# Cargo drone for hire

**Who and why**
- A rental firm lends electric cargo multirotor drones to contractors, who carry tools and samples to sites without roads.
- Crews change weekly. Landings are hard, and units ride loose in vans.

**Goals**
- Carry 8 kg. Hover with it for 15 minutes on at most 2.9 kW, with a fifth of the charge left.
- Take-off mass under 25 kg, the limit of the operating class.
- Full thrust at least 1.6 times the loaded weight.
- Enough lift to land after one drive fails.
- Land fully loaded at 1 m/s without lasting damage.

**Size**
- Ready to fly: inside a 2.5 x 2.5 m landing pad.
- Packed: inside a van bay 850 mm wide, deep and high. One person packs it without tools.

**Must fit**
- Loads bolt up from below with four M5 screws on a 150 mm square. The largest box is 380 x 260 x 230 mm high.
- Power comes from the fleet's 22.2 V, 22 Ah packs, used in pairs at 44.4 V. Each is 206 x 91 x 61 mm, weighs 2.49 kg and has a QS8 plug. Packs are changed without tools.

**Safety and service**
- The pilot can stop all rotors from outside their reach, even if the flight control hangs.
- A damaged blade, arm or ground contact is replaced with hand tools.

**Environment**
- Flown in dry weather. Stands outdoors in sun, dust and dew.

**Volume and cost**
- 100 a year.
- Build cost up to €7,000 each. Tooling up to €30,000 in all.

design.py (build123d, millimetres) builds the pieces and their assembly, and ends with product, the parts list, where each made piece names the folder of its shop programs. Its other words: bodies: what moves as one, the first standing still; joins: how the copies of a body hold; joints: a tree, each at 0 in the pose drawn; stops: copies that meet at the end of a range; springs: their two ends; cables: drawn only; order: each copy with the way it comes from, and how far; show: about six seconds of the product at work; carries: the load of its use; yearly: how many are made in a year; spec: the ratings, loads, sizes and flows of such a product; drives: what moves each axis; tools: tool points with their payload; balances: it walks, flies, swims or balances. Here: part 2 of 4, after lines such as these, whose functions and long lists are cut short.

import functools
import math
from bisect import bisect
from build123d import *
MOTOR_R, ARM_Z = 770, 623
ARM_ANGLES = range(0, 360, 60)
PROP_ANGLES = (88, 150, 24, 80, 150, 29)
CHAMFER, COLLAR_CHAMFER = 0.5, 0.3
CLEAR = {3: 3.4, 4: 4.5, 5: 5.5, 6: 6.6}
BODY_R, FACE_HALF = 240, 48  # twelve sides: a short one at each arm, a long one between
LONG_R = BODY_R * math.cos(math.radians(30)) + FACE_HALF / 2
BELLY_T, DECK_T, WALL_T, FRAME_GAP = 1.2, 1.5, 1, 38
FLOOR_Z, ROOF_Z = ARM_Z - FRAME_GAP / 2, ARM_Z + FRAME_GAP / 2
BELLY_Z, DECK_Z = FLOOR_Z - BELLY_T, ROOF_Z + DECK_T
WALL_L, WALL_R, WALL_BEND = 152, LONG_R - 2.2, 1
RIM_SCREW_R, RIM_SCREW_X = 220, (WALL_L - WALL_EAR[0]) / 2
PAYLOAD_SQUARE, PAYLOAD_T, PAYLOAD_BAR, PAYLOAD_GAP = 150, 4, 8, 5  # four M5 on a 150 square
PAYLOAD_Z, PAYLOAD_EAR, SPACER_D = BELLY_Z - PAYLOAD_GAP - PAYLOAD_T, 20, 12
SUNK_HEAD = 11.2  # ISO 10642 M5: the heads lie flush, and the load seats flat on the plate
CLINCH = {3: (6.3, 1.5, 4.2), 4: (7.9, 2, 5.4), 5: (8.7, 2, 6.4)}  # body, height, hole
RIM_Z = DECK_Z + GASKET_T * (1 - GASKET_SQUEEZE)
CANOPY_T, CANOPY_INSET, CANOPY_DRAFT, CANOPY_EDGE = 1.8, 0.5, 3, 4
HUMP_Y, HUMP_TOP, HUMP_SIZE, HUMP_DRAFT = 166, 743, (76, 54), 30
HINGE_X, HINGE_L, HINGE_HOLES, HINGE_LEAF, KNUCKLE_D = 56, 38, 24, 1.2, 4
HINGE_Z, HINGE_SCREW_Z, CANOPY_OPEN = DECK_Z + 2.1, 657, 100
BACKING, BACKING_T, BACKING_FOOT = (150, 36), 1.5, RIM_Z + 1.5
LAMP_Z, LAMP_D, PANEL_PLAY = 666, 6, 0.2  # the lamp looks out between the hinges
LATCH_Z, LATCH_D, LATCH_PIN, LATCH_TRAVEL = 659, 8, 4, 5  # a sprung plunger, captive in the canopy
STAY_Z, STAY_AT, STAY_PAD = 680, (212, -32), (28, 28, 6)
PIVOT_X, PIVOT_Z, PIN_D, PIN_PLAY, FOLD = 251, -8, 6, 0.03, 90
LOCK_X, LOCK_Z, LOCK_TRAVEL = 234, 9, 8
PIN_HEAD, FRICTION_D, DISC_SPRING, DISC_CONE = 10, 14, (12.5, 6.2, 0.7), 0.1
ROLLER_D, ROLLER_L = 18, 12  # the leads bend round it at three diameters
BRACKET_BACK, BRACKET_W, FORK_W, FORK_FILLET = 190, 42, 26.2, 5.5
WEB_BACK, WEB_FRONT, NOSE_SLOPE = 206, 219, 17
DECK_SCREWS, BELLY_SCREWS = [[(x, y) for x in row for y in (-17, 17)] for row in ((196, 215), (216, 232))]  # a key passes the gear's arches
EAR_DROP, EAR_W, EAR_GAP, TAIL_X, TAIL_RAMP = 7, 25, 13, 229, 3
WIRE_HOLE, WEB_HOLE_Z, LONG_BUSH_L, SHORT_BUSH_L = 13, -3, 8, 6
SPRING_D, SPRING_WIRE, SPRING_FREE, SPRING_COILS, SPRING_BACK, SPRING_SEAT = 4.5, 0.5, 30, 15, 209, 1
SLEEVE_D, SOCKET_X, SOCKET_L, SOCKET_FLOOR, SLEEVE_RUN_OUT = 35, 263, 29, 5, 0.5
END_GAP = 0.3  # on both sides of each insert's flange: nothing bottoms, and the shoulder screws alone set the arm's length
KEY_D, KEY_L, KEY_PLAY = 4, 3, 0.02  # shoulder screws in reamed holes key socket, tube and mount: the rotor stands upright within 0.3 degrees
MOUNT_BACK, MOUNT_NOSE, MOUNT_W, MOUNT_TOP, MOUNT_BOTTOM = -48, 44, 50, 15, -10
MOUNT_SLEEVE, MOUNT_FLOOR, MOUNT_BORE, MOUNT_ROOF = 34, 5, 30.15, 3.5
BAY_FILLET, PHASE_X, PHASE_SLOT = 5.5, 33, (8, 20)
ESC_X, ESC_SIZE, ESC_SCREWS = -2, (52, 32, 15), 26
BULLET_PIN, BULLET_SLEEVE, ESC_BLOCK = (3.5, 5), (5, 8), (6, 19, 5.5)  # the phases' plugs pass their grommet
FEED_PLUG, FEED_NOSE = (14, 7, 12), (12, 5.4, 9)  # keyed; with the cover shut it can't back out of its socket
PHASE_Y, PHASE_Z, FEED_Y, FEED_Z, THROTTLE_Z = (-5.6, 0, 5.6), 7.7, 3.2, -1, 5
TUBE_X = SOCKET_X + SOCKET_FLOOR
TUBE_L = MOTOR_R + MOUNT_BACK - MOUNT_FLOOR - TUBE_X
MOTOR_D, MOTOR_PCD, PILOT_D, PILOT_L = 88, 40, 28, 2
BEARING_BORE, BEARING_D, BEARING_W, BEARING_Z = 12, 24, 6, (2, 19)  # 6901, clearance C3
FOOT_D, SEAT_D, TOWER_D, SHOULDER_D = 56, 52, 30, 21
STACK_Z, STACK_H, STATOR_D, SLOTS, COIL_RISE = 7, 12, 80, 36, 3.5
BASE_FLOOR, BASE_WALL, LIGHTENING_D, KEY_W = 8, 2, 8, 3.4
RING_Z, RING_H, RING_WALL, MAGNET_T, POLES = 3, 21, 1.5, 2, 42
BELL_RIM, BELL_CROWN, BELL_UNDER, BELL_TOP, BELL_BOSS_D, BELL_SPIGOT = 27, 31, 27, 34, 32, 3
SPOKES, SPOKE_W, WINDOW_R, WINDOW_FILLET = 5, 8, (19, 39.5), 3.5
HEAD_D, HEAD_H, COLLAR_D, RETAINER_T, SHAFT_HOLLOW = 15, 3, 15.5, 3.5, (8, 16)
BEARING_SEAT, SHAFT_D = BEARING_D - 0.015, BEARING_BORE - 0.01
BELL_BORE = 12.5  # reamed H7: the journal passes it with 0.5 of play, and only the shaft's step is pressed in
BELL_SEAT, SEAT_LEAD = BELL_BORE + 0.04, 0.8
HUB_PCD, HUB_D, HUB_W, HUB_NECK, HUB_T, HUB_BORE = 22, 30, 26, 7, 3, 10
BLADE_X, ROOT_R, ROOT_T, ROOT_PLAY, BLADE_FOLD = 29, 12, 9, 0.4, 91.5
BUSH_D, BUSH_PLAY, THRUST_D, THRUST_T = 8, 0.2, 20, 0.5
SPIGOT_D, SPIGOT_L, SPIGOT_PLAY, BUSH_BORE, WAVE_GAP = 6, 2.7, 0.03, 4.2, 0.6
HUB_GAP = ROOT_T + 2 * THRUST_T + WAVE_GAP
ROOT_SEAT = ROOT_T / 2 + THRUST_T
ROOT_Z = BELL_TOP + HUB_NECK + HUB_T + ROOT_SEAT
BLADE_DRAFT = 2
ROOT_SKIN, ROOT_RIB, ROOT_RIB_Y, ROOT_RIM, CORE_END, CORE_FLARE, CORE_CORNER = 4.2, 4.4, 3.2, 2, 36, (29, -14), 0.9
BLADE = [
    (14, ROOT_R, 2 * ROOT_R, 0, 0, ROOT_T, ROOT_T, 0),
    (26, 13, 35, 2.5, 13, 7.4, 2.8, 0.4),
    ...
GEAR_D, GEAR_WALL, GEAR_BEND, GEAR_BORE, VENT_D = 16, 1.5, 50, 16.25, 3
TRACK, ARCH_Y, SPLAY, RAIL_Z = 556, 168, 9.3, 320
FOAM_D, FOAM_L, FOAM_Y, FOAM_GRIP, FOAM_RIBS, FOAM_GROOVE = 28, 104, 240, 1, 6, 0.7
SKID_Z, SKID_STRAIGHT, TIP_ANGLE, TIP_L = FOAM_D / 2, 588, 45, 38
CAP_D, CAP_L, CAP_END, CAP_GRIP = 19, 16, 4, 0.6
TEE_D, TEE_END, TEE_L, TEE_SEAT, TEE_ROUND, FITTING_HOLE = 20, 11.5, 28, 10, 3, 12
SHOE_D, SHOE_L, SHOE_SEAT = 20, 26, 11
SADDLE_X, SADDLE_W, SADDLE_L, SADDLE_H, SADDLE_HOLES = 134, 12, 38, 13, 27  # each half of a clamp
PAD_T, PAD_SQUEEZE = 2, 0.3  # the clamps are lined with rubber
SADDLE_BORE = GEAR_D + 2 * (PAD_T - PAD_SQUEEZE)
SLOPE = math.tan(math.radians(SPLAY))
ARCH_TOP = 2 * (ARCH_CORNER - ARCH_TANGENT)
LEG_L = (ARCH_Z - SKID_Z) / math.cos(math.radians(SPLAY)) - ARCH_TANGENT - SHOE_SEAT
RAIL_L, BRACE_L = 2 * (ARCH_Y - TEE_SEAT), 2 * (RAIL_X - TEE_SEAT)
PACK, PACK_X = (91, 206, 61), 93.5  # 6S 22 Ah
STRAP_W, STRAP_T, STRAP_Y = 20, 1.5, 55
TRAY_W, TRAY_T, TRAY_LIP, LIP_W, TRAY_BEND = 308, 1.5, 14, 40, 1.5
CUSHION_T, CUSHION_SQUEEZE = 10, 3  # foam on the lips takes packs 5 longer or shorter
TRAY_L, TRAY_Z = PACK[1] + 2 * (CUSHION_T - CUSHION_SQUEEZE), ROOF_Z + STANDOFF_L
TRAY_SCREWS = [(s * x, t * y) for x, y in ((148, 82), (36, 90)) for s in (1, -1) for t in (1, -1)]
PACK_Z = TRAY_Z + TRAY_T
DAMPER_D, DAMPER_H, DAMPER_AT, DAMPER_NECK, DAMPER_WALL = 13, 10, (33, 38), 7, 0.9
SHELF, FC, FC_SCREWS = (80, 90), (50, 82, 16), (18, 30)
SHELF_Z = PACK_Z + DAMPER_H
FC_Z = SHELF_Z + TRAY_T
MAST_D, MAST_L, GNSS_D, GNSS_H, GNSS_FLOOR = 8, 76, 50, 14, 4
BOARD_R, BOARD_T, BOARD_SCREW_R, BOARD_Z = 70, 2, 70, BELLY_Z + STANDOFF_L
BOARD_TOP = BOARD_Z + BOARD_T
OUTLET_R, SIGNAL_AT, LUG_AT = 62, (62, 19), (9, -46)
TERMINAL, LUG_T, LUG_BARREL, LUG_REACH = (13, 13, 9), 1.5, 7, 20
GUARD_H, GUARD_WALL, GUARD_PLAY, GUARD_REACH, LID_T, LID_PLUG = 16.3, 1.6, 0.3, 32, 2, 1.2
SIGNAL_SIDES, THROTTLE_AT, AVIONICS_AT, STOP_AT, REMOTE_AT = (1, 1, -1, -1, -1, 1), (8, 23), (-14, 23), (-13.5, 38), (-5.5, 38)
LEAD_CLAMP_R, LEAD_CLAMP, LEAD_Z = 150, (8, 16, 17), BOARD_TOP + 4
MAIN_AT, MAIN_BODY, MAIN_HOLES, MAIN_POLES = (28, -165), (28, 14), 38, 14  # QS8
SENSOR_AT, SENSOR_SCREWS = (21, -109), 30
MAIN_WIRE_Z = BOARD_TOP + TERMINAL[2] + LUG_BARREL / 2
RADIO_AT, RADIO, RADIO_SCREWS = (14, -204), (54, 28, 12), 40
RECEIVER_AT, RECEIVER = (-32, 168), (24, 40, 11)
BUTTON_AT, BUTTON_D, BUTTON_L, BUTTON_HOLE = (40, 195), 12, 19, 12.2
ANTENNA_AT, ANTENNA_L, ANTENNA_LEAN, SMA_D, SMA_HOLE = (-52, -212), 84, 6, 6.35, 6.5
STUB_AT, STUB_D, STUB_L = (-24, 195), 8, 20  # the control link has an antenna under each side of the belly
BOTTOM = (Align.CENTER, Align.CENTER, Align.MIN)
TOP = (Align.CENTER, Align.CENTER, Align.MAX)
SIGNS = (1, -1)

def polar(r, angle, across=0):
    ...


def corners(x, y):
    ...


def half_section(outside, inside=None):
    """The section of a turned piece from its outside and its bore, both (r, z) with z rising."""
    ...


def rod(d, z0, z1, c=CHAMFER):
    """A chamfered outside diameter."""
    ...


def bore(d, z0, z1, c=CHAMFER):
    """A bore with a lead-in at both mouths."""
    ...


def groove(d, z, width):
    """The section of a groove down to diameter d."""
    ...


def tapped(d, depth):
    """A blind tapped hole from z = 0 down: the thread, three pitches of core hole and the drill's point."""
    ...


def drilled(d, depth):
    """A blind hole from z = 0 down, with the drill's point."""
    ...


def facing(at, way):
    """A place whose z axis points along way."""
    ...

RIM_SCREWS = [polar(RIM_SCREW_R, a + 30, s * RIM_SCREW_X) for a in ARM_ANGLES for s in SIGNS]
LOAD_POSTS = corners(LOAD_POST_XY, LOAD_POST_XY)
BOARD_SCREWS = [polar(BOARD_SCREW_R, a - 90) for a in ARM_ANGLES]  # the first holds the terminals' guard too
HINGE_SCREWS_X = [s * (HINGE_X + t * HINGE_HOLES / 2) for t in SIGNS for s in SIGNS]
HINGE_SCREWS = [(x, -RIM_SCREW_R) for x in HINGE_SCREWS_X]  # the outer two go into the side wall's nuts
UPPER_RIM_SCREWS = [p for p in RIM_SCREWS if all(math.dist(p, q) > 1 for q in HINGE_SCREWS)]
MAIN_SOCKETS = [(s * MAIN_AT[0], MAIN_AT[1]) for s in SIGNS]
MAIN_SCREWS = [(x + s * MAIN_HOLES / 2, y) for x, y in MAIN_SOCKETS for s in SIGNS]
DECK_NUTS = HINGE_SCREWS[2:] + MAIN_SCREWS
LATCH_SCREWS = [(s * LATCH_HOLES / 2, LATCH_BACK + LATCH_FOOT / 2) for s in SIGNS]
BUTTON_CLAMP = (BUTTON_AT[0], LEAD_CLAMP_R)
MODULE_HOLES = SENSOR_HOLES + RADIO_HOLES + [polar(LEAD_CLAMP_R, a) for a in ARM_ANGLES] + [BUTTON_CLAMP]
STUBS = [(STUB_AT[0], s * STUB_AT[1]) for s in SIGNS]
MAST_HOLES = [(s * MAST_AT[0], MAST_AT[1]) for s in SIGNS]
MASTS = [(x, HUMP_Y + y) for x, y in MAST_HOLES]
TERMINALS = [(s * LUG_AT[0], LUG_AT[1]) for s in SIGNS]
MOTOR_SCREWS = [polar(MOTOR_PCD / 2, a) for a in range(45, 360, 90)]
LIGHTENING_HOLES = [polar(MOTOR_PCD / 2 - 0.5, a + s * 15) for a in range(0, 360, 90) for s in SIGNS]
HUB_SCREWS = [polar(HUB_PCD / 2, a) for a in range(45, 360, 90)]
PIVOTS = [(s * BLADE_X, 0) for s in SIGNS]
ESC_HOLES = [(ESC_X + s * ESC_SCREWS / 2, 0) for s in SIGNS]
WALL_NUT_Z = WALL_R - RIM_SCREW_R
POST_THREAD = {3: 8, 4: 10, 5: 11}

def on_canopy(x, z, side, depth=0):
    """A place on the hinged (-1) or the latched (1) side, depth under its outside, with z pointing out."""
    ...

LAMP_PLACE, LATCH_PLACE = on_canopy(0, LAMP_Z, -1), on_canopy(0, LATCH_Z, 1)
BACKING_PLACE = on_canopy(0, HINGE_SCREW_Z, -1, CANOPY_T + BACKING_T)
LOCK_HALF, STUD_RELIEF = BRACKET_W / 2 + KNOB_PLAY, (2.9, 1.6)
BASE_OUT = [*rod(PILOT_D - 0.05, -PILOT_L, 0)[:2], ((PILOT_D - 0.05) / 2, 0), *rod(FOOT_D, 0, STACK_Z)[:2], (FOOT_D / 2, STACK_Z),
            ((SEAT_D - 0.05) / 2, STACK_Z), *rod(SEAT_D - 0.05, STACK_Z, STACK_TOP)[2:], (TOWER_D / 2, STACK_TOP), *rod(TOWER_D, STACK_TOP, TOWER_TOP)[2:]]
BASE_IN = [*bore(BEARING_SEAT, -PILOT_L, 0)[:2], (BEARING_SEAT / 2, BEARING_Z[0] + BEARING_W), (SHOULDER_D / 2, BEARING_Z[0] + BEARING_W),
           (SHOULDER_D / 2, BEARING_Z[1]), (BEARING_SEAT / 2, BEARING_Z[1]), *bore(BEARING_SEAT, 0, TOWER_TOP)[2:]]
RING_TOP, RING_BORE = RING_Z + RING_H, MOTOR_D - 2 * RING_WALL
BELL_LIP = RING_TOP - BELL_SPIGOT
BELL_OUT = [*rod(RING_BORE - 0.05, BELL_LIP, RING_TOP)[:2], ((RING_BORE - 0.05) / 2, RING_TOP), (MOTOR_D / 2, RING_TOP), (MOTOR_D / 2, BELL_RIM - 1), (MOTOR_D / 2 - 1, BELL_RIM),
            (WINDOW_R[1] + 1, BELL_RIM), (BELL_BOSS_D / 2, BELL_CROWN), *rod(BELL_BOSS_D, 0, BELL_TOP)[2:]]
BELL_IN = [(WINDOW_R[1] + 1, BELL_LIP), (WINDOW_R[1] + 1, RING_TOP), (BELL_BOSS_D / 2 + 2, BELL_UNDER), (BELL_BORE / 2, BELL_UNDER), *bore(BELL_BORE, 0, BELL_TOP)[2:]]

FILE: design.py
SHAFT_END, JOURNAL_TOP = BEARING_Z[0], BELL_UNDER - SEAT_LEAD / 2
SHAFT = [*rod(SHAFT_D, SHAFT_END, BELL_TOP)[:2], (SHAFT_D / 2, JOURNAL_TOP), (BELL_SEAT / 2, JOURNAL_TOP + SEAT_LEAD), (BELL_SEAT / 2, BELL_TOP),
         (HEAD_D / 2 - 0.02, BELL_TOP), *rod(HEAD_D - 0.04, BELL_TOP, BELL_TOP + HEAD_H)[2:]]
SHAFT_RELIEF = (BELL_BORE - 0.6, BELL_TOP - 0.9, 0.9)  # for the grinding wheel


def make_motor_base():
    with BuildPart() as base:
        revolve(half_section(BASE_OUT, BASE_IN), Axis.Z)
        with BuildSketch(Plane.XY.offset(BASE_FLOOR)):
            Circle(SEAT_D / 2 - BASE_WALL)
            Circle(TOWER_D / 2, mode=Mode.SUBTRACT)
            with Locations((-SEAT_D / 2, 0)):
                Rectangle(4 * BASE_WALL, KEY_W)  # takes the stator's key
        extrude(amount=STACK_H, mode=Mode.SUBTRACT)
        with BuildSketch():
            with Locations(LIGHTENING_HOLES):
                Circle(LIGHTENING_D / 2)
            with Locations(MOTOR_SCREWS):
                Circle(2)
        extrude(amount=BASE_FLOOR, mode=Mode.SUBTRACT)
    return base.part


@functools.cache
def bell_window():
    """One of the cooling windows between the bell's spokes."""
    with BuildSketch() as ring:
        Circle(WINDOW_R[1])
        Circle(WINDOW_R[0], mode=Mode.SUBTRACT)
        with PolarLocations(0, SPOKES, 180 / SPOKES):
            Rectangle(MOTOR_D, SPOKE_W, align=(Align.MIN, Align.CENTER), mode=Mode.SUBTRACT)
        fillet(ring.vertices(), WINDOW_FILLET)
    return ring.faces().sort_by(Axis.X)[-1]


def make_motor_bell():
    """With ring and shaft fitted it is balanced to G6.3, by epoxy putty in the corner inside its spigot."""
    with BuildPart() as bell:
        revolve(half_section(BELL_OUT, BELL_IN), Axis.Z)
        with BuildSketch(Plane.XY.offset(BELL_LIP)):
            with PolarLocations(0, SPOKES):
                add(bell_window())
            with Locations(HUB_SCREWS):
                Circle(1.5)
        extrude(amount=BELL_TOP, mode=Mode.SUBTRACT)
    return bell.part


def make_motor_shaft():
    with BuildPart() as shaft:
        revolve(half_section(SHAFT), Axis.Z)
        revolve(groove(*SHAFT_RELIEF), Axis.Z, mode=Mode.SUBTRACT)
        with Locations(facing((0, 0, SHAFT_END), (0, 0, -1))):
            add(tapped(5, POST_THREAD[5]), mode=Mode.SUBTRACT)
        with Locations((0, 0, BELL_TOP + HEAD_H)):
            add(drilled(*SHAFT_HOLLOW), mode=Mode.SUBTRACT)
    return shaft.part


def make_shaft_retainer():
    """The screw's head lies flush in it, inside the motor's pilot."""
    with BuildPart() as retainer:
        revolve(half_section(rod(COLLAR_D, 0, RETAINER_T, COLLAR_CHAMFER)), Axis.Z)
        with Locations(facing((0, 0, 0), (0, 0, -1))):
            CounterSinkHole(CLEAR[5] / 2, SUNK_HEAD / 2, RETAINER_T, 90)
    return retainer.part


# ================================================================ propeller
HUB_POST = 2 * (BLADE_X - ROOT_R - ROOT_PLAY)
YOKE_H = HUB_NECK + HUB_T + HUB_GAP
SPIGOT_R, BUSH_END = (SPIGOT_D - SPIGOT_PLAY) / 2, HUB_GAP + SPIGOT_L
BUSH = [*rod(2 * SPIGOT_R, -SPIGOT_L, 0, COLLAR_CHAMFER)[:2], (SPIGOT_R, 0), (BUSH_D / 2, 0), (BUSH_D / 2, HUB_GAP), (SPIGOT_R, HUB_GAP), *rod(2 * SPIGOT_R, HUB_GAP, BUSH_END, COLLAR_CHAMFER)[2:]]


def make_blade_bush():
    with BuildPart() as bush:
        revolve(half_section(BUSH, [(BUSH_BORE / 2, -SPIGOT_L), (BUSH_BORE / 2, BUSH_END)]), Axis.Z)
    return bush.part


@functools.cache
def hub_plan():
    with BuildSketch() as plan:
        SlotCenterToCenter(2 * BLADE_X, HUB_W)
        Circle(HUB_D / 2)
        fillet(plan.vertices().filter_by_position(Axis.X, -HUB_D / 3, HUB_D / 3), 12)
    return plan.sketch


def make_hub_yoke():
    """Neck, lower plate and the centre post that stops the folded blades."""
    with BuildPart() as yoke:
        extrude(Plane.XY.offset(HUB_NECK) * hub_plan(), HUB_T + HUB_GAP, dir=(0, 0, 1))
        with Locations([(s * (HUB_POST / 2 + BLADE_X), 0, HUB_NECK + HUB_T) for s in SIGNS]):
            Box(2 * BLADE_X, HUB_D, HUB_GAP, align=BOTTOM, mode=Mode.SUBTRACT)
        Cylinder(HUB_D / 2 - 0.5, HUB_NECK, align=BOTTOM)
        revolve(half_section(bore(HEAD_D, 0, YOKE_H)), Axis.Z, mode=Mode.SUBTRACT)
        with BuildSketch():
            with Locations(HUB_SCREWS):
                Circle(CLEAR[3] / 2)
            with Locations(PIVOTS):
                Circle(SPIGOT_D / 2)
        extrude(amount=YOKE_H, mode=Mode.SUBTRACT)
    return yoke.part


@functools.cache
def hub_plate_flat():
    with BuildSketch() as flat:
        add(hub_plan())
        Circle(HUB_BORE / 2, mode=Mode.SUBTRACT)
        with Locations(HUB_SCREWS):
            Circle(CLEAR[3] / 2, mode=Mode.SUBTRACT)
    return flat.sketch


def make_hub_plate():
    with BuildPart() as plate:
        extrude(hub_plate_flat(), HUB_T)
        with Locations(PIVOTS):
            Cylinder(SPIGOT_D / 2, HUB_T, align=BOTTOM, mode=Mode.SUBTRACT)
    return plate.part


def blade_row(x):
    """The blade's sizes at x, on curves that pass through its rows and never overshoot them."""
    k = min(bisect([row[0] for row in BLADE], x), len(BLADE) - 1) - 1
    rate = lambda i: [(b - a) / (BLADE[i + 1][0] - BLADE[i][0]) for a, b in zip(BLADE[i], BLADE[i + 1])]
    slope = lambda i: [1, *[0] * 7] if i == 0 else rate(i - 1) if i == len(BLADE) - 1 else [2 * p * q / (p + q) if p * q > 0 else 0 for p, q in zip(rate(i - 1), rate(i))]
    h = BLADE[k + 1][0] - BLADE[k][0]
    t = (x - BLADE[k][0]) / h
    return [(1 + 2 * t) * (1 - t) ** 2 * a + t * (1 - t) ** 2 * h * p + t * t * (3 - 2 * t) * b + t * t * (t - 1) * h * q for a, b, p, q in zip(BLADE[k], BLADE[k + 1], slope(k), slope(k + 1))]


BLADE_STATIONS = [14, 18, 23, 29, 36, 44, 53, 64, 77, 92, 110, 130, 152, 176, 200, 224, 245, 262, 275, 285, 292, 297, 302, 307, 312, 316]
CHORD_STEPS = (0, 0.04, 0.12, 0.25, 0.42, 0.62, 0.82, 1)


def aerofoil(x, sense):
    """The lower and the upper side of the blade's section at x, from the leading to the trailing edge."""
    _, lead, chord, height, pitch, thick, land, camber = blade_row(x)
    width, fall = polar(chord, pitch)
    lean = land * math.tan(math.radians(BLADE_DRAFT))
    lower, upper = [], []
    for s in CHORD_STEPS:
        middle = height - fall * s + 4 * camber * s * (1 - s)
        half = land / 2 + (thick - land) / 2 * 3.07 * s ** 0.65 * (1 - s)
        lower.append(Vector(x, sense * (lead - width * s), middle - half))
        upper.append(Vector(x, sense * (lead - lean - (width - 2 * lean) * s), middle + half))
    return lower, upper


@functools.cache
def blade_body(sense):
    """From the pivot along x; the root's sides are drafted like the blade's edges."""
    sections = []
    for x in BLADE_STATIONS:
        lower, upper = aerofoil(x, sense)
        sides = [Edge.make_spline(points, parameters=list(CHORD_STEPS)) for points in (lower, upper)]
        sections.append(Wire([sides[0], Edge.make_line(lower[-1], upper[-1]), sides[1], Edge.make_line(upper[0], lower[0])]))
    with BuildPart() as part:
        with BuildSketch(Plane.XY.offset(-ROOT_T / 2)), Locations((BLADE[0][0], 0)):
            SlotCenterToCenter(2 * BLADE[0][0], 2 * ROOT_R)
        extrude(amount=ROOT_T, taper=BLADE_DRAFT)
        split(bisect_by=Plane.YZ.offset(BLADE[0][0]), keep=Keep.BOTTOM)
        add(Solid.make_loft(sections))
    return part.part


@functools.cache
def root_pockets(sense):
    """The thick root is cored out from below, between its rim, the bush's boss and the ribs. The rim thickens toward the neck."""
    r, neck, x = ROOT_R - ROOT_RIM, ROOT_R - ROOT_RIB, BLADE[0][0]
    with BuildPart() as pockets:
        with BuildSketch(Plane.XY.offset(ROOT_T / 2 - 2)):
            Circle(r)
            rim = [(0, r), (0, -r), (x, -neck), (x + ROOT_RIB, -neck), CORE_FLARE, (CORE_END, CORE_FLARE[1]), (CORE_END, neck), (x, neck)]
            Polygon(*[(u, sense * v) for u, v in rim[::sense]], align=None)
            Circle(BUSH_D / 2 + ROOT_RIB, mode=Mode.SUBTRACT)
            with GridLocations(0, 2 * ROOT_RIB_Y, 1, 2):
                Rectangle(2 * CORE_END, ROOT_RIB, align=(Align.MIN, Align.CENTER), mode=Mode.SUBTRACT)
            fillet(vertices().filter_by(lambda v: v.X > BUSH_D / 2 and abs(v.X - x) > 0.1), CORE_CORNER)
        extrude(amount=-2 * ROOT_T, taper=-1)
    return pockets.part & Pos(0, 0, -ROOT_SKIN) * blade_body(sense)


def blade(sense):
    with BuildPart() as part:
        add(blade_body(sense))
        add(root_pockets(sense), mode=Mode.SUBTRACT)
        Cylinder((BUSH_D + BUSH_PLAY) / 2, 2 * ROOT_T, mode=Mode.SUBTRACT)
    return part.part


def make_blade_ccw():
    return blade(1)


def make_blade_cw():
    return blade(-1)


# ================================================================ landing gear
def gear_tube(plane):
    with BuildSketch(plane) as section:
        Circle(GEAR_D / 2)
        Circle(GEAR_D / 2 - GEAR_WALL, mode=Mode.SUBTRACT)
    return section.sketch


def bent_tube(middle, angle, leg, down):
    """A gear tube along x with both ends bent up or down by angle, and a vent for welding under its middle."""
    tangent = GEAR_BEND * math.tan(math.radians(angle / 2))
    out, rise = polar(tangent + leg, -angle if down else angle)
    knee = middle / 2 + tangent
    with BuildPart() as tube:
        with BuildLine() as path:
            FilletPolyline((-knee - out, 0, rise), (-knee, 0, 0), (knee, 0, 0), (knee + out, 0, rise), radius=GEAR_BEND)
        sweep(gear_tube(Plane((-knee - out, 0, rise), z_dir=(out, 0, -rise))), path.wire())
        Cylinder(VENT_D / 2, GEAR_D, align=TOP, mode=Mode.SUBTRACT)
    return tube.part


def make_gear_arch():
    return bent_tube(ARCH_TOP, 90 - SPLAY, LEG_L, True)


def make_skid():
    return bent_tube(SKID_STRAIGHT, TIP_ANGLE, TIP_L, False)


RAIL_VENT = 40


def straight_tube(length):
    with BuildPart() as tube:
        extrude(gear_tube(Plane.YZ), length / 2, both=True)
        with Locations((RAIL_VENT, 0, 0)):
            Cylinder(VENT_D / 2, GEAR_D, align=TOP, mode=Mode.SUBTRACT)
    return tube.part


def make_side_rail():
    return straight_tube(RAIL_L)


def make_cross_brace():
    return straight_tube(BRACE_L)


TEE_OUT = [(TEE_D / 2 - TEE_ROUND, -TEE_END), (TEE_D / 2, TEE_ROUND - TEE_END), *rod(TEE_D, 0, TEE_L)[2:]]
TEE_IN = [(0, -TEE_END), (0, 0), (FITTING_HOLE / 2, 0), (FITTING_HOLE / 2, TEE_SEAT), (GEAR_BORE / 2, TEE_SEAT), *bore(GEAR_BORE, 0, TEE_L)[2:]]
SHOE_OUT = [(SHOE_D / 2, 0), *rod(SHOE_D, 0, SHOE_L)[2:]]
SHOE_IN = [(FITTING_HOLE / 2, 0), (FITTING_HOLE / 2, SHOE_SEAT), (GEAR_BORE / 2, SHOE_SEAT), *bore(GEAR_BORE, 0, SHOE_L)[2:]]
CAP_OUT = [*rod(CAP_D, 0, CAP_L)[:2], *rod(CAP_D, 0, CAP_L, 2)[2:]]
CAP_IN = [*bore(GEAR_D - CAP_GRIP, 0, CAP_L)[:2], ((GEAR_D - CAP_GRIP) / 2, CAP_L - CAP_END), (0, CAP_L - CAP_END), (0, CAP_L)]


def make_gear_tee():
    """One tube passes through along x, the other ends in the socket along z."""
    with BuildPart() as tee:
        revolve(half_section(TEE_OUT, TEE_IN), Axis.Z)
        Cylinder(GEAR_BORE / 2, 2 * TEE_D, rotation=(0, 90, 0), mode=Mode.SUBTRACT)
    return tee.part


def make_foot_socket():
    with BuildPart() as socket:
        revolve(half_section(SHOE_OUT, SHOE_IN), Axis.Z)
        Cylinder(GEAR_D / 2, 2 * SHOE_D, rotation=(90, 0, 0), mode=Mode.SUBTRACT)
    return socket.part


def make_tip_cap():
    with BuildPart() as cap:
        revolve(half_section(CAP_OUT, CAP_IN), Axis.Z)
    return cap.part


@functools.cache
def saddle_side():
    with BuildSketch(Plane.YZ) as side:
        Rectangle(SADDLE_L, SADDLE_H, align=(Align.CENTER, Align.MIN))
        chamfer(side.vertices().group_by(Axis.Y)[-1], 1)
        Circle(SADDLE_BORE / 2, mode=Mode.SUBTRACT)
    return side.sketch


def make_gear_saddle():
    """Half a clamp. Two close face to face round the arch, wherever it lies along them; its bends stop it sideways."""
    with BuildPart() as saddle:
        extrude(saddle_side(), SADDLE_W / 2, both=True)
        with GridLocations(0, SADDLE_HOLES, 1, 2):
            Cylinder(CLEAR[4] / 2, SADDLE_H, align=BOTTOM, mode=Mode.SUBTRACT)
    return saddle.part


def make_saddle_pad():
    with BuildPart() as pad:
        with BuildSketch(Plane.YZ):
            Circle(SADDLE_BORE / 2)
            Circle(SADDLE_BORE / 2 - PAD_T, mode=Mode.SUBTRACT)
            with Locations((0, 0.5)):
                Rectangle(SADDLE_L, SADDLE_H, align=(Align.CENTER, Align.MAX), mode=Mode.SUBTRACT)
        extrude(amount=SADDLE_W / 2, both=True)
    return pad.part


def make_skid_sleeve():
    with BuildPart() as sleeve:
        Cylinder(FOAM_D / 2, FOAM_L)
        fillet(sleeve.edges().filter_by(GeomType.CIRCLE), 3)
        with Locations([(0, 0, FOAM_L * (k / FOAM_RIBS - 0.5)) for k in range(1, FOAM_RIBS)]):
            Torus(FOAM_D / 2 + 3 - FOAM_GROOVE, 3, mode=Mode.SUBTRACT)
        Cylinder((GEAR_D - FOAM_GRIP) / 2, FOAM_L, mode=Mode.SUBTRACT)
    return sleeve.part


# ================================================================ standard parts
BUTTON_HEAD = {3: (5.7, 1.65, 2), 4: (7.6, 2.2, 2.5), 5: (9.5, 2.75, 3), 6: (10.5, 3.3, 4)}  # ISO 7380: head, height, key
CAP_HEAD = {3: (5.5, 3, 2.5), 4: (7, 4, 3)}  # ISO 4762
NUT = {3: (5.5, 2.4, 4), 4: (7, 3.2, 5), 5: (8, 4.7, 6.2)}  # ISO 10511: across flats, hexagon, height
WASHER, WAVE_WASHER = (10, 5.3, 1), (12, 6.4, 0.5)  # ISO 7089 M5, and DIN 137 M6 pressed flat: outside, bore, thickness
WIDE_WASHER = (9, 3.2, 0.8)  # ISO 7093 M3, under the heads that bear on the canopy and the terminals' lid


def screw(d, length, head, height, key):
    with BuildPart() as part:
        revolve(half_section([(0.385 * d, -length), (d / 2, 0.12 * d - length), (d / 2, 0), *head]), Axis.Z)
        with BuildSketch(Plane.XY.offset(height)):
            RegularPolygon(key / 2, 6, major_radius=False)
        extrude(amount=-0.55 * height, mode=Mode.SUBTRACT)
    return part.part


@functools.cache
def button_screw(d, length):
    head, height, key = BUTTON_HEAD[d]
    return screw(d, length, [(head / 2, 0), (head / 2, 0.15 * height), (0.45 * head, 0.4 * height), (0.62 * key, height)], height, key)


@functools.cache
def cap_screw(d, length):
    head, height, key = CAP_HEAD[d]
    return screw(d, length, [(head / 2, 0), (head / 2, 0.9 * height), (0.45 * head, height)], height, key)


def sunk_screw(length):
    """ISO 10642 M5."""
    with BuildPart() as part:
        revolve(half_section([(2, -length), (2.5, 0.5 - length), (2.5, 2.5 - SUNK_HEAD / 2), (SUNK_HEAD / 2, 0)]), Axis.Z)
        with BuildSketch():
            RegularPolygon(1.5, 6, major_radius=False)
        extrude(amount=-2, mode=Mode.SUBTRACT)
    return part.part


KEY_END = KEY_L + 5


def make_tube_screw():
    r = (KEY_D - KEY_PLAY) / 2
    with BuildPart() as part:
        add(screw(3, KEY_END, rod(6, 0, 2, 0.3), 2, 2))
        revolve(half_section([*rod(2 * r, -KEY_L, 0, 0.2)[:2], (r, 0)]), Axis.Z)
    return part.part


def lock_nut(d):
    flats, hexagon, height = NUT[d]
    with BuildPart() as nut:
        with BuildSketch():
            RegularPolygon(flats / 2, 6, major_radius=False)
        extrude(amount=hexagon)
        with Locations((0, 0, hexagon)):
            Cone(0.47 * flats, 0.4 * flats, height - hexagon, align=BOTTOM)
        Cylinder(d / 2, height, align=BOTTOM, mode=Mode.SUBTRACT)
    return nut.part


BLADE_SCREW_L, BLADE_NUT_H = 25, 6


def make_blade_screw():
    """Its flange, like the nut's, spans the bush's hole."""
    return screw(4, BLADE_SCREW_L, [(4.7, 0), (4.7, 0.8), (3.5, 0.8), (2.8, 1.6), (1.6, 2.2)], *BUTTON_HEAD[4][1:])


def make_blade_nut():
    with BuildPart() as nut:
        add(ring(10, 4, BLADE_NUT_H - NUT[4][2]))
        with Locations((0, 0, BLADE_NUT_H - NUT[4][2])):
            add(lock_nut(4))
    return nut.part


def ring(d, hole, length):
    with BuildPart() as part:
        Cylinder(d / 2, length, align=BOTTOM)
        Cylinder(hole / 2, length, align=BOTTOM, mode=Mode.SUBTRACT)
    return part.part


def clinch_nut(d):
    body, height, hole = CLINCH[d]
    with BuildPart() as nut:
        revolve(half_section([(hole / 2, -0.9), (hole / 2, 0), (body / 2, 0), (body / 2, height)], [(d / 2, -0.9), (d / 2, height)]), Axis.Z)
    return nut.part


def make_disc_spring():
    """As pressed, with its rim on z = 0."""
    d, hole, t = DISC_SPRING
    with BuildPart() as spring:
        revolve(half_section([(d / 2, 0), (d / 2, t)], [(hole / 2, DISC_CONE), (hole / 2, DISC_CONE + t)]), Axis.Z)
    return spring.part


def make_arming_button():
    """Sealed panel button, with its lead potted in; z = 0 is the panel's face."""
    with BuildPart() as button:
        revolve(half_section([(3, -BUTTON_L), (4.5, 4 - BUTTON_L), (4.5, -11), (BUTTON_D / 2, -11), (BUTTON_D / 2, 0), (7, 0), (7, 1), (6.2, 1.8), (4.2, 1.8), (4.2, 3)]), Axis.Z)
    return button.part


def panel_nut(d, flats):
    with BuildPart() as nut:
        with BuildSketch():
            RegularPolygon(flats / 2, 6, major_radius=False)
            Circle(d / 2, mode=Mode.SUBTRACT)
        extrude(amount=-2)
    return nut.part


GROMMET_GRIP = 0.4


def make_lead_grommet():
    """It lines the slot for the motor's leads; its flange lies on z = 0."""
    w, length = PHASE_SLOT
    with BuildPart() as grommet:
        for more, height in ((GROMMET_GRIP, -MOUNT_ROOF), (1.6, 1)):
            with BuildSketch():
                SlotOverall(length + more, w + more, rotation=90)
                SlotOverall(length - 5, w - 2.6, rotation=90, mode=Mode.SUBTRACT)
            extrude(amount=height)
    return grommet.part


def make_stay_anchor():
    w, length, height = STAY_PAD
    with BuildPart() as anchor:
        with BuildSketch():
            RectangleRounded(w, length, 3)
        extrude(amount=2)
        Box(10, 6, height, align=BOTTOM)
        with Locations((0, 0, 3.4)):
            Box(5, 6, 2.2, mode=Mode.SUBTRACT)
    return anchor.part


def cable_bush(length):
    """A rubber sleeve for a wire way; its flange lies under z = 0."""
    d = WIRE_HOLE + GROMMET_GRIP
    with BuildPart() as bush:
        revolve(half_section([(7.5, -1.5), (7.5, 0), (d / 2, 0), *rod(d, 0, length)[2:]], bore(10.4, -1.5, length)), Axis.Z)
    return bush.part


def bearing_ring(d, hole):
    with BuildPart() as part:
        revolve(half_section(rod(d, 0, BEARING_W, 0.3), bore(hole, 0, BEARING_W, 0.3)), Axis.Z)
    return part.part


# ================================================================ bought units
def make_stator():
    """Laminated core with its key, and a coil on each tooth."""
    with BuildPart() as stator:
        with BuildSketch(Plane.XY.offset(STACK_Z)):
            Circle(SEAT_D / 2 + 3)
            with PolarLocations(STATOR_D / 2 - 1.1, SLOTS):
                Rectangle(2, 5.4)
            with PolarLocations(SEAT_D / 2 + 2, SLOTS):
                Rectangle(10, 2.4, align=(Align.MIN, Align.CENTER))
            Circle(SEAT_D / 2, mode=Mode.SUBTRACT)
            with Locations((-SEAT_D / 2, 0)):
                Rectangle(3, KEY_W - 0.2)
        extrude(amount=STACK_H)
        with Locations((0, 0, STACK_Z)):
            Cylinder(SEAT_D / 2 + 0.4, BASE_FLOOR - STACK_Z + 0.5, align=BOTTOM, mode=Mode.SUBTRACT)
        with BuildPart(mode=Mode.PRIVATE) as coil:
            with BuildSketch(Plane.YZ.offset(SEAT_D / 2 + 3.5)), Locations((0, STACK_Z + STACK_H / 2)):
                SlotOverall(STACK_H + 2 * COIL_RISE, 4.8, rotation=90)
            extrude(amount=8)
        with PolarLocations(0, SLOTS):
            add(coil.part)
    return stator.part


def make_magnet_ring():
    with BuildPart() as rotor:
        revolve(half_section([(MOTOR_D / 2 - 0.8, RING_Z), (MOTOR_D / 2, RING_Z + 0.8), (MOTOR_D / 2, RING_TOP)], bore(RING_BORE, RING_Z, RING_TOP, 0.3)), Axis.Z)
        with BuildSketch(Plane.XY.offset(STACK_Z)), PolarLocations(RING_BORE / 2 - MAGNET_T, POLES):
            Rectangle(MAGNET_T + 0.3, 5, align=(Align.MIN, Align.CENTER))
        extrude(amount=STACK_H)
    return rotor.part


def case(size, holes=(), depth=6, sockets=()):
    """A cased module on z = 0, with M3 holes in its underside and sockets (x, y, z, width along x, depth along y)."""
    with BuildPart() as module:
        with BuildSketch():
            RectangleRounded(*size[:2], 3)
        extrude(amount=size[2])
        chamfer(module.edges().group_by(Axis.Z)[-1], 1)
        for x, y, z, w, h in sockets:
            with Locations((x, y, z)):
                Box(w, h, 4.5)
        for x, y in holes:
            with Locations((x, y, 0)):
                Cylinder(1.5, depth, align=BOTTOM, mode=Mode.SUBTRACT)
    return module.part


ESC_BACK = ESC_X - ESC_SIZE[0] / 2
PHASE_SOCKETS = [facing((ESC_BACK + ESC_BLOCK[0], y, PHASE_Z), (1, 0, 0)) for y in PHASE_Y]
FEED_SOCKET = Plane((ESC_BACK, 0, FEED_Z), (0, 1, 0), (-1, 0, 0)).location


def feed_key(grip=0):
    """The feed plug's nose: two corners are cut, so that it mates one way only."""
    with BuildSketch() as key:
        Rectangle(FEED_NOSE[0] + grip, FEED_NOSE[1] + grip)
        chamfer(key.vertices().group_by(Axis.X)[0], 1.8)
    return key.sketch


def make_speed_controller():
    """Feed and throttle plug into its back. The phases plug into the block on top, at the far end from their slot, so that the cover can be let down on its leads."""
    with BuildPart() as controller:
        add(case(ESC_SIZE, [(x - ESC_X, y) for x, y in ESC_HOLES]))
        with Locations((-ESC_SIZE[0] / 2, 0, ESC_SIZE[2] - 1)):
            Box(*ESC_BLOCK[:2], ESC_BLOCK[2] + 1, align=(Align.MIN, Align.CENTER, Align.MIN))
        with Locations((-ESC_SIZE[0] / 2, 0, THROTTLE_Z - MOUNT_BOTTOM)):
            Box(6, 5, 3.4)
        own = Pos(-ESC_X, 0, -MOUNT_BOTTOM)
        with Locations([own * place for place in PHASE_SOCKETS]):
            Cylinder(BULLET_PIN[0] / 2, BULLET_PIN[1] + 0.2, align=TOP, mode=Mode.SUBTRACT)
        extrude(own * FEED_SOCKET * feed_key(), FEED_NOSE[2] + 0.2, dir=(1, 0, 0), mode=Mode.SUBTRACT)
    return controller.part


def make_feed_plug():
    with BuildPart() as plug:
        with BuildSketch():
            RectangleRounded(*FEED_PLUG[:2], 1.5)
        extrude(amount=FEED_PLUG[2])
        extrude(feed_key(PLUG_GRIP), FEED_NOSE[2], dir=(0, 0, -1))
    return plug.part


def make_bullet_plug():
    r = (BULLET_PIN[0] + PLUG_GRIP) / 2
    with BuildPart() as plug:
        revolve(half_section([*rod(2 * r, -BULLET_PIN[1], 0)[:2], (r, 0), (BULLET_SLEEVE[0] / 2, 0), *rod(BULLET_SLEEVE[0], 0, BULLET_SLEEVE[1])[2:]]), Axis.Z)
    return plug.part


def make_lead_clamp():
    """Its hinged top snaps shut over an arm's three leads, or over the button's."""
    with BuildPart() as clamp:
        Box(*LEAD_CLAMP, align=BOTTOM)
        chamfer(clamp.edges().filter_by(Axis.X).group_by(Axis.Z)[-1], 1.5)
        with BuildSketch(Plane.YZ), Locations((0, LEAD_Z - FLOOR_Z)):
            RectangleRounded(10, 3.6, 1)
        extrude(amount=LEAD_CLAMP[0], both=True, mode=Mode.SUBTRACT)
        Cylinder(1.5, 6, align=BOTTOM, mode=Mode.SUBTRACT)
    return clamp.part


FC_PORTS = {"motors": (0, 1), "power": (-13, 1), "satellite": (19, 1), "receiver": (-20, 1), "radio": (-4, -1), "current": (8, -1), "lamp": (-16, -1)}
PORT_Z, PORT_OUT = 8, 3


def make_flight_controller():
    with BuildPart() as controller:
        add(case(FC, corners(*FC_SCREWS), sockets=[(x, s * FC[1] / 2, PORT_Z, 12 if name == "motors" else 6, 2 * PORT_OUT) for name, (x, s) in FC_PORTS.items()]))
        with BuildSketch(Plane.XY.offset(FC[2])):
            RectangleRounded(38, 38, 3)
        extrude(amount=14)  # the inertial unit
    return controller.part


def make_data_radio():
    return case(RADIO, [(s * RADIO_SCREWS / 2, 0) for s in SIGNS], sockets=[(-RADIO[0] / 2, ANTENNA_AT[1] - RADIO_AT[1], 6, 8, 5), (-18, RADIO[1] / 2, 6, 8, 2 * PORT_OUT)])


def make_control_receiver():
    return case(RECEIVER, sockets=[(0, -RECEIVER[1] / 2, 6, 18, 2 * PORT_OUT)])


LAMP_L = 14


def make_status_lamp():
    """Panel lamp; z = 0 is the canopy's outside, and the lens stands out of it."""
    with BuildPart() as lamp:
        revolve(half_section([(LAMP_D / 2, -LAMP_L), (LAMP_D / 2, 0), (3.75, 0), (3.75, 0.8), (3, 1.3)]), Axis.Z)
        Sphere(2.5)
    return lamp.part

def make_satellite_receiver():
    with BuildPart() as puck:
        Cylinder(GNSS_D / 2, GNSS_H, align=BOTTOM)
        fillet(puck.edges().group_by(Axis.Z)[-1], 5)
        with Locations([(x, y, GNSS_H) for x, y in MAST_HOLES]):
            CounterBoreHole(2.1, 4.1, GNSS_H - GNSS_FLOOR, GNSS_H)
    return puck.part


def make_damper():
    """A hollow ball between two necks; its end beads are pulled through the plates' holes."""
    neck, seat, bead, mouth = DAMPER_NECK / 2, DAMPER_NECK / 2 + 1.2, DAMPER_NECK / 2 + 0.7, DAMPER_NECK / 2 - 1.3
    low, end = -TRAY_T, -TRAY_T - 1.6
    half = [(seat, 0), (neck, 0), (neck, low), (bead, low), (neck - 0.3, end), (mouth, end), (mouth, DAMPER_WALL), (seat - 0.6, DAMPER_WALL)]
    with BuildPart() as damper:
        with BuildSketch(Plane.XZ):
            with BuildLine():
                Polyline(*half)
                Polyline(*[(r, DAMPER_H - z) for r, z in half])
                for (r, z), bulge in ((half[0], DAMPER_D / 2), (half[-1], DAMPER_D / 2 - DAMPER_WALL)):
                    ThreePointArc((r, z), (bulge, DAMPER_H / 2), (r, DAMPER_H - z))
            make_face()
        revolve(axis=Axis.Z)
    return damper.part


def make_pack_cushion():
    with BuildPart() as cushion:
        Box(LIP_W, CUSHION_T, TRAY_LIP, align=(Align.CENTER, Align.MAX, Align.MIN))
    return cushion.part


PACK_EDGE = 4


def make_battery_pack():
    with BuildPart() as pack:
        Box(*PACK, align=BOTTOM)
        fillet(pack.edges(), PACK_EDGE)
    return pack.part


def make_battery_strap():
    with BuildPart() as strap:
        with BuildSketch(Plane.XZ), Locations((0, (PACK[2] - TRAY_T) / 2)):
            RectangleRounded(PACK[0] + 2 * STRAP_T, PACK[2] + TRAY_T + 2 * STRAP_T, 1 + STRAP_T)
            RectangleRounded(PACK[0], PACK[2] + TRAY_T, 1, mode=Mode.SUBTRACT)
        extrude(amount=STRAP_W / 2, both=True)
    return strap.part


MAIN_FLANGE, MAIN_DROP, MAIN_MOUTH, MAIN_PLUG, PLUG_GRIP = 3, 7, 12, 16, 0.04


def main_key(grip=0):
    """The QS8 section: two corners are cut, so that it mates one way only."""
    with BuildSketch() as key:
        Rectangle(MAIN_BODY[0] - 4 + grip, MAIN_BODY[1] - 4 + grip)
        chamfer(key.vertices().group_by(Axis.X)[0], 3)
    return key.sketch


def make_battery_socket():
    with BuildPart() as socket:
        with BuildSketch(Plane.XY.offset(-MAIN_DROP)):
            RectangleRounded(*MAIN_BODY, 2)
        extrude(amount=MAIN_DROP + MAIN_MOUTH)
        with BuildSketch():
            SlotCenterToCenter(MAIN_HOLES - 4, MAIN_BODY[1] + 2)
            with GridLocations(MAIN_HOLES, 0, 2, 1):
                Circle(CLEAR[3] / 2, mode=Mode.SUBTRACT)
        extrude(amount=MAIN_FLANGE)
        extrude(Plane.XY.offset(2) * main_key(), MAIN_MOUTH, dir=(0, 0, 1), mode=Mode.SUBTRACT)
    return socket.part


def make_battery_plug():
    with BuildPart() as plug:
        extrude(Plane.XY.offset(2) * main_key(PLUG_GRIP), MAIN_MOUTH - 2, dir=(0, 0, 1))
        with BuildSketch(Plane.XY.offset(MAIN_MOUTH)):
            RectangleRounded(*MAIN_BODY, 2)
        extrude(amount=MAIN_PLUG)
    return plug.part


XT60, XT60_PLUG = (16, 15.6, 8.2), 14


def xt60_key(grip=0):
    with BuildSketch() as key:
        Rectangle(XT60[1] - 2 + grip, XT60[2] - 2 + grip)
        chamfer(key.vertices().group_by(Axis.X)[0], 2)
    return Plane((0, 0, XT60[2] / 2), (0, 1, 0), (1, 0, 0)) * key.sketch


def make_arm_outlet():
    with BuildPart() as outlet:
        Box(*XT60, align=BOTTOM)
        extrude(xt60_key(), XT60[0] / 2, dir=(1, 0, 0), mode=Mode.SUBTRACT)
    return outlet.part


def make_arm_plug():
    with BuildPart() as plug:
        extrude(xt60_key(PLUG_GRIP), XT60[0] / 2, dir=(1, 0, 0))
        with Locations((XT60[0] / 2 + XT60_PLUG / 2, 0, 0)):
            Box(XT60_PLUG, *XT60[1:], align=BOTTOM)
    return plug.part


SIGNAL_SOCKET, THROTTLE_SOCKET, AVIONICS_SOCKET, STOP_SOCKET, REMOTE_SOCKET = (12, 7.4, 6), (18, 4.6, 8), (22, 4.6, 8), (7, 4.25, 7.3), (5.75, 4.25, 7.3)


def make_signal_socket():
    with BuildPart() as socket:
        Box(*SIGNAL_SOCKET, align=BOTTOM)
        with Locations((SIGNAL_SOCKET[0] / 2, 0, SIGNAL_SOCKET[2])):
            Box(8, 2, 2, mode=Mode.SUBTRACT)  # keyway
    return socket.part


def upright_socket(size):
    with BuildPart() as socket:
        Box(*size, align=BOTTOM)
        with Locations((0, size[1] / 2, size[2])):
            Box(size[0] / 3, 1.6, 8, mode=Mode.SUBTRACT)  # keyway
    return socket.part


def make_power_terminal():
    with BuildPart() as terminal:
        Box(*TERMINAL, align=BOTTOM)
        chamfer(terminal.edges().group_by(Axis.Z)[-1], CHAMFER)
        with Locations((0, 0, 1)):
            Cylinder(3, TERMINAL[2], align=BOTTOM, mode=Mode.SUBTRACT)
    return terminal.part


def make_ring_lug():
    with BuildPart() as lug:
        with BuildSketch():
            Circle(6)
            Rectangle(LUG_BARREL - 1, LUG_REACH / 2, align=(Align.CENTER, Align.MAX))
            Circle(3.2, mode=Mode.SUBTRACT)
        extrude(amount=LUG_T)
        with Locations(facing((0, -LUG_REACH, LUG_BARREL / 2), (0, 1, 0))):
            Cylinder(LUG_BARREL / 2 - 0.1, LUG_REACH / 2 + 1, align=BOTTOM)
    return lug.part


SENSOR = (38, 12, 32)


def make_current_sensor():
    with BuildPart() as sensor:
        add(case(SENSOR, [(s * SENSOR_SCREWS / 2, 0) for s in SIGNS]))
        with Locations((0, 0, MAIN_WIRE_Z - FLOOR_Z)):
            Cylinder(7, SENSOR[1], rotation=(90, 0, 0), mode=Mode.SUBTRACT)
    return sensor.part


def make_antenna_jack():
    """Right-angle SMA bulkhead jack; z = 0 lies on the plate."""
    with BuildPart() as jack:
        Box(9, 9, 10, align=BOTTOM)
        Cylinder(SMA_D / 2, 10, align=TOP)
        with Locations(facing((0, 0, 6), (1, 0, 0))):
            Cylinder(2, 9, align=BOTTOM)
    return jack.part


def make_rod_antenna():
    with BuildPart() as antenna:
        Cylinder(4.5, 10, align=TOP)
        with Locations(Pos(0, 0, -9) * Rot(0, 180 - ANTENNA_LEAN, 0)):
            Cone(3.2, 2.5, ANTENNA_L - 13, align=BOTTOM)
        Cylinder(SMA_D / 2, 7, align=TOP, mode=Mode.SUBTRACT)
    return antenna.part


def make_stub_antenna():
    with BuildPart() as antenna:
        Cylinder(STUB_D / 2, STUB_L, align=TOP)
        fillet(antenna.edges().group_by(Axis.Z)[0], 3)
        Cylinder(SMA_D / 2, 7, align=TOP, mode=Mode.SUBTRACT)
    return antenna.part


HINGE_MIDDLE, HEEL = 20, 4


def make_hinge_base():
    """About the hinge's axis: the leaf on the deck, with the outer knuckles and the pin."""
    with BuildPart() as leaf:
        with BuildSketch(Plane.XY.offset(DECK_Z - HINGE_Z)):
            Rectangle(HINGE_L, LONG_R - RIM_SCREW_R + 5, align=(Align.CENTER, Align.MIN))
            with Locations([(s * HINGE_HOLES / 2, LONG_R - RIM_SCREW_R) for s in SIGNS]):
                Circle(CLEAR[3] / 2, mode=Mode.SUBTRACT)
        extrude(amount=HINGE_LEAF)
        Cylinder(KNUCKLE_D / 2, HINGE_L, rotation=(0, 90, 0))
        Box(HINGE_MIDDLE + 0.2, 8, 8, mode=Mode.SUBTRACT)
        Cylinder(1, HINGE_L, rotation=(0, 90, 0))
    return leaf.part


def make_hinge_leaf():
    """The leaf inside the canopy; its heel meets the deck's edge when the canopy stands open."""
    wall = Pos(0, LONG_R, -HINGE_Z) * BACKING_PLACE
    low, under, inside = HINGE_SCREW_Z - RIM_Z, -HEEL / math.tan(math.radians(CANOPY_OPEN)), CANOPY_INSET + CANOPY_T + BACKING_T
    with BuildPart() as leaf:
        with BuildSketch(Plane.YZ):
            Circle(KNUCKLE_D / 2)
            Polygon((-HEEL, under), (0, under), (0, 0), (inside + HINGE_LEAF, 0), (inside + HINGE_LEAF, 3), (inside + 0.2, 3), (inside + 0.2, 1.9), (-HEEL, 1.9), align=None)
            Circle(1.05, mode=Mode.SUBTRACT)
        extrude(amount=HINGE_MIDDLE / 2, both=True)
        with BuildSketch(Plane(wall)):
            with Locations((0, 5 - (low + 5) / 2)):
                Rectangle(HINGE_L, low + 5)
            with GridLocations(HINGE_HOLES, 0, 2, 1):
                Circle(CLEAR[3] / 2, mode=Mode.SUBTRACT)
        extrude(amount=-HINGE_LEAF)
    return leaf.part


PLUNGER_TOP, PLUNGER_COLLAR = 12, (6, 3, 5)  # the collar's diameter, and where it starts and ends


def make_latch_body():
    """z = 0 is the canopy's outside."""
    r, (d, start, end) = LATCH_PIN / 2 + 0.05, PLUNGER_COLLAR
    inside = [(r, -LATCH_TRAVEL), (r, start), (d / 2 + 0.1, start), (d / 2 + 0.1, end + LATCH_TRAVEL), (r, end + LATCH_TRAVEL), (r, PLUNGER_TOP)]
    with BuildPart() as body:
        revolve(half_section([(LATCH_D / 2, -LATCH_TRAVEL), (LATCH_D / 2, 0), (6, 0), (6, 2.5), (4.5, 2.5), (4.5, PLUNGER_TOP)], inside), Axis.Z)
    return body.part


def make_latch_pin():
    """The plunger with its knob, by which the canopy is lifted."""
    r, (d, start, end) = LATCH_PIN / 2, PLUNGER_COLLAR
    with BuildPart() as pin:
        revolve(half_section([*rod(LATCH_PIN, -2 * LATCH_TRAVEL, 0, 1)[:2], (r, start), (d / 2, start), (d / 2, end), (r, end), (r, PLUNGER_TOP),
                              (4.5, PLUNGER_TOP), (5, PLUNGER_TOP + 3), *rod(18, PLUNGER_TOP + 3, PLUNGER_TOP + 9, 1.5)]), Axis.Z)
    return pin.part


# ================================================================ places
FLIP = Rot(180, 0, 0)
ARMS = [Pos(0, 0, ARM_Z) * Rot(0, 0, a) for a in ARM_ANGLES]
MOUNTS = [arm * Pos(MOTOR_R, 0, 0) for arm in ARMS]
MOTORS = [mount * Pos(0, 0, MOUNT_TOP) for mount in MOUNTS]
ROTORS = [motor * Rot(0, 0, p - a) for motor, p, a in zip(MOTORS, PROP_ANGLES, ARM_ANGLES)]
ROOTS = [Rot(0, 0, a) * Pos(BLADE_X, 0, ROOT_Z) for a in (0, 180)]
LOCK = Pos(LOCK_X, 0, LOCK_Z) * Rot(90, 0, 0)
PIN = Pos(PIVOT_X, 0, PIVOT_Z) * Rot(90, 0, 0)
DISC_TOP = BRACKET_W / 2 + 2 * DISC_SPRING[2] + DISC_CONE
HUB_UNDER, HUB_OVER = -ROOT_SEAT - HUB_T, HUB_GAP - ROOT_SEAT + HUB_T
HINGES = [Pos(s * HINGE_X, -LONG_R, HINGE_Z) for s in SIGNS]
WALLS = [arm * Rot(0, 0, 30) * Plane((WALL_R, 0, 0), (0, -1, 0), (-1, 0, 0)).location for arm in ARMS]
LID_TOP = BOARD_TOP + GUARD_H + LID_T
FEET = corners(TRACK / 2, ARCH_Y)
TIP_REACH = [a + b for a, b in zip(polar(TIP_L + CAP_END - CAP_L, TIP_ANGLE), polar(GEAR_BEND, TIP_ANGLE - 90))]


def up(points, z):
    return [Pos(x, y, z) for x, y in points]


def down(points, z):
    return [Pos(x, y, z) * FLIP for x, y in points]


def on(frames, *places):
    return [frame * place for frame in frames for place in places]


def leg_way(x):
    """Up along the leg on that side."""
    return Vector(-math.copysign(SLOPE, x), 0, 1).normalized()


def tip_way(y):
    return Vector(0, *polar(1, TIP_ANGLE if y > 0 else 180 - TIP_ANGLE))


AT = {
    "Lower plate": [Pos(0, 0, BELLY_Z)],
    "Upper plate": [Pos(0, 0, ROOF_Z)],
    "Side wall": WALLS,
    "Wall nut": on(WALLS, *[facing((x, y, WALL_NUT_Z), (0, -y, 0)) for x, y in corners(RIM_SCREW_X, FRAME_GAP / 2 - WALL_T)]),
    "Rim screw": down(RIM_SCREWS, BELLY_Z) + up(UPPER_RIM_SCREWS, DECK_Z),
    "Load post": up(LOAD_POSTS, FLOOR_Z),
    "Load post screw": up(LOAD_POSTS, DECK_Z),
    "Payload plate": [Pos(0, 0, PAYLOAD_Z)],
    "Payload spacer": up(LOAD_POSTS, PAYLOAD_Z + PAYLOAD_T),
    "Payload screw": down(LOAD_POSTS, PAYLOAD_Z),
    "Payload nut": up(corners(PAYLOAD_SQUARE / 2, PAYLOAD_SQUARE / 2), PAYLOAD_Z + PAYLOAD_T),
    "Deck nut": down(DECK_NUTS, ROOF_Z),
    "Standoff": up(BOARD_SCREWS, BELLY_Z) + up(TRAY_SCREWS, ROOF_Z),
    "Distribution board": [Pos(0, 0, BOARD_Z)],
    "Board screw": up(BOARD_SCREWS[1:], BOARD_TOP),
    "Arm outlet": on(ARMS, Pos(OUTLET_R, 0, BOARD_TOP - ARM_Z)),
    "Arm plug": on(ARMS, Pos(OUTLET_R, 0, BOARD_TOP - ARM_Z)),
    "Signal socket": [arm * Pos(SIGNAL_AT[0], side * SIGNAL_AT[1], BOARD_TOP - ARM_Z) for arm, side in zip(ARMS, SIGNAL_SIDES)],
    "Throttle socket": up([THROTTLE_AT], BOARD_TOP),
    "Avionics socket": up([AVIONICS_AT], BOARD_TOP),
    "Stop socket": up([STOP_AT], BOARD_TOP),
    "Receiver socket": up([REMOTE_AT], BOARD_TOP),
    "Power terminal": up(TERMINALS, BOARD_TOP),
    "Ring lug": up(TERMINALS, BOARD_TOP + TERMINAL[2]),
    "Terminal washer": up(TERMINALS, BOARD_TOP + TERMINAL[2] + LUG_T),
    "Terminal screw": up(TERMINALS, BOARD_TOP + TERMINAL[2] + LUG_T + WAVE_WASHER[2]),
    "Terminal guard": [Pos(0, LUG_AT[1], BOARD_TOP)],
    "Terminal lid": [Pos(0, LUG_AT[1], BOARD_TOP + GUARD_H)],
    "Lid washer": up(BOARD_SCREWS[:1], LID_TOP),
    "Lid screw": up(BOARD_SCREWS[:1], LID_TOP + WIDE_WASHER[2]),
    "Lead clamp": on(ARMS, Pos(LEAD_CLAMP_R, 0, FLOOR_Z - ARM_Z)) + [Pos(*BUTTON_CLAMP, FLOOR_Z) * Rot(0, 0, 90)],
    "Current sensor": up([SENSOR_AT], FLOOR_Z),
    "Data radio": up([RADIO_AT], FLOOR_Z),
    "Module screw": down(MODULE_HOLES, BELLY_Z) + down(corners(*FC_SCREWS), SHELF_Z),
    "Antenna jack": up([ANTENNA_AT], FLOOR_Z) + [Pos(x, y, FLOOR_Z) * Rot(0, 0, -math.copysign(90, y)) for x, y in STUBS],
    "Antenna nut": up([ANTENNA_AT, *STUBS], BELLY_Z),
    "Rod antenna": up([ANTENNA_AT], BELLY_Z - 2),
    "Stub antenna": up(STUBS, BELLY_Z - 2),
    "Arming button": down([BUTTON_AT], BELLY_Z),
    "Button nut": down([BUTTON_AT], FLOOR_Z),
    "Battery tray": [Pos(0, 0, TRAY_Z)],
    "Tray screw": up(TRAY_SCREWS, PACK_Z),
    "Pack cushion": [Rot(0, 0, a) * Pos(s * PACK_X, TRAY_L / 2, PACK_Z + TRAY_BEND) for a in (0, 180) for s in SIGNS],
    "Battery pack": up([(s * PACK_X, 0) for s in SIGNS], PACK_Z),
    "Battery strap": up(corners(PACK_X, STRAP_Y), PACK_Z),
    "Battery socket": up(MAIN_SOCKETS, DECK_Z),
    "Battery plug": up(MAIN_SOCKETS, DECK_Z),
    "Socket screw": up(MAIN_SCREWS, DECK_Z + MAIN_FLANGE),
    "Damper": up(corners(*DAMPER_AT), PACK_Z),
    "Controller plate": [Pos(0, 0, SHELF_Z)],
    "Flight controller": [Pos(0, 0, FC_Z)],
    "Control receiver": up([RECEIVER_AT], DECK_Z),
    "Antenna mast": up(MASTS, DECK_Z),
    "Mast screw": down(MASTS, ROOF_Z) + up(MASTS, DECK_Z + MAST_L + GNSS_FLOOR),
    "Satellite receiver": [Pos(0, HUMP_Y, DECK_Z + MAST_L)],
    "Canopy": [Pos()],
    "Canopy gasket": [Pos(0, 0, DECK_Z)],
    "Hinge base": HINGES,
    "Hinge leaf": HINGES,
    "Hinge base screw": up(HINGE_SCREWS, DECK_Z + HINGE_LEAF),
    "Hinge backing": [BACKING_PLACE],
    "Hinge washer": [on_canopy(x, HINGE_SCREW_Z, -1) for x in HINGE_SCREWS_X],
    "Hinge leaf screw": [on_canopy(x, HINGE_SCREW_Z, -1, -WIDE_WASHER[2]) for x in HINGE_SCREWS_X],
    "Hinge nut": [BACKING_PLACE * Pos(x, 0, -HINGE_LEAF) * FLIP for x in HINGE_SCREWS_X],
    "Status lamp": [LAMP_PLACE],
    "Lamp nut": [LAMP_PLACE * Pos(0, 0, -CANOPY_T - BACKING_T)],
    "Latch block": [Pos(0, 0, DECK_Z)],
    "Latch block screw": down(LATCH_SCREWS, ROOF_Z),
    "Latch body": [LATCH_PLACE],
    "Latch pin": [LATCH_PLACE],
    "Latch nut": [LATCH_PLACE * Pos(0, 0, -CANOPY_T)],
    "Stay anchor": [Rot(0, 0, -90) * Pos(0, BODY_R - LONG_R, 0) * on_canopy(0, STAY_Z, 1, CANOPY_T) * FLIP],
    "Arm bracket": ARMS,
    "Bracket screw": on(ARMS, *down(BELLY_SCREWS, BELLY_Z - ARM_Z), *up(DECK_SCREWS, DECK_Z - ARM_Z)),
    "Fold pin": on(ARMS, PIN),
    "Friction washer": on(ARMS, PIN * Pos(0, 0, EAR_W / 2)),
    "Disc spring": on(ARMS, *[PIN * Pos(0, 0, BRACKET_W / 2 + n * DISC_SPRING[2]) for n in (0, 1)]),
    "Fold washer": on(ARMS, PIN * Pos(0, 0, DISC_TOP)),
    "Fold nut": on(ARMS, PIN * Pos(0, 0, DISC_TOP + WASHER[2])),
    "Lead roller": on(ARMS, PIN * Pos(0, 0, -ROLLER_L / 2)),
    "Lock pin": on(ARMS, LOCK),
    "Lock knob": on(ARMS, LOCK * Pos(0, 0, LOCK_HALF), LOCK * FLIP * Pos(0, 0, LOCK_HALF)),
    "Lock spring": on(ARMS, facing((SPRING_BACK, 0, LOCK_Z), (1, 0, 0))),
    "Arm socket": on(ARMS, Pos(SOCKET_X, 0, 0)),
    "Bracket bush": on(ARMS, facing((WEB_FRONT, 0, WEB_HOLE_Z), (-1, 0, 0))),
    "Socket bush": on(ARMS, facing((TUBE_X, 0, 0), (-1, 0, 0))),
    "Mount bush": on(ARMS, facing((TUBE_X + TUBE_L, 0, 0), (1, 0, 0))),
    "Arm tube": on(ARMS, Pos(TUBE_X, 0, 0)),
    "Tube insert": on(ARMS, Plane((TUBE_X + END_GAP, 0, 0), (0, 0, 1), (1, 0, 0)).location, Plane((TUBE_X + TUBE_L - END_GAP, 0, 0), (0, 1, 0), (-1, 0, 0)).location),
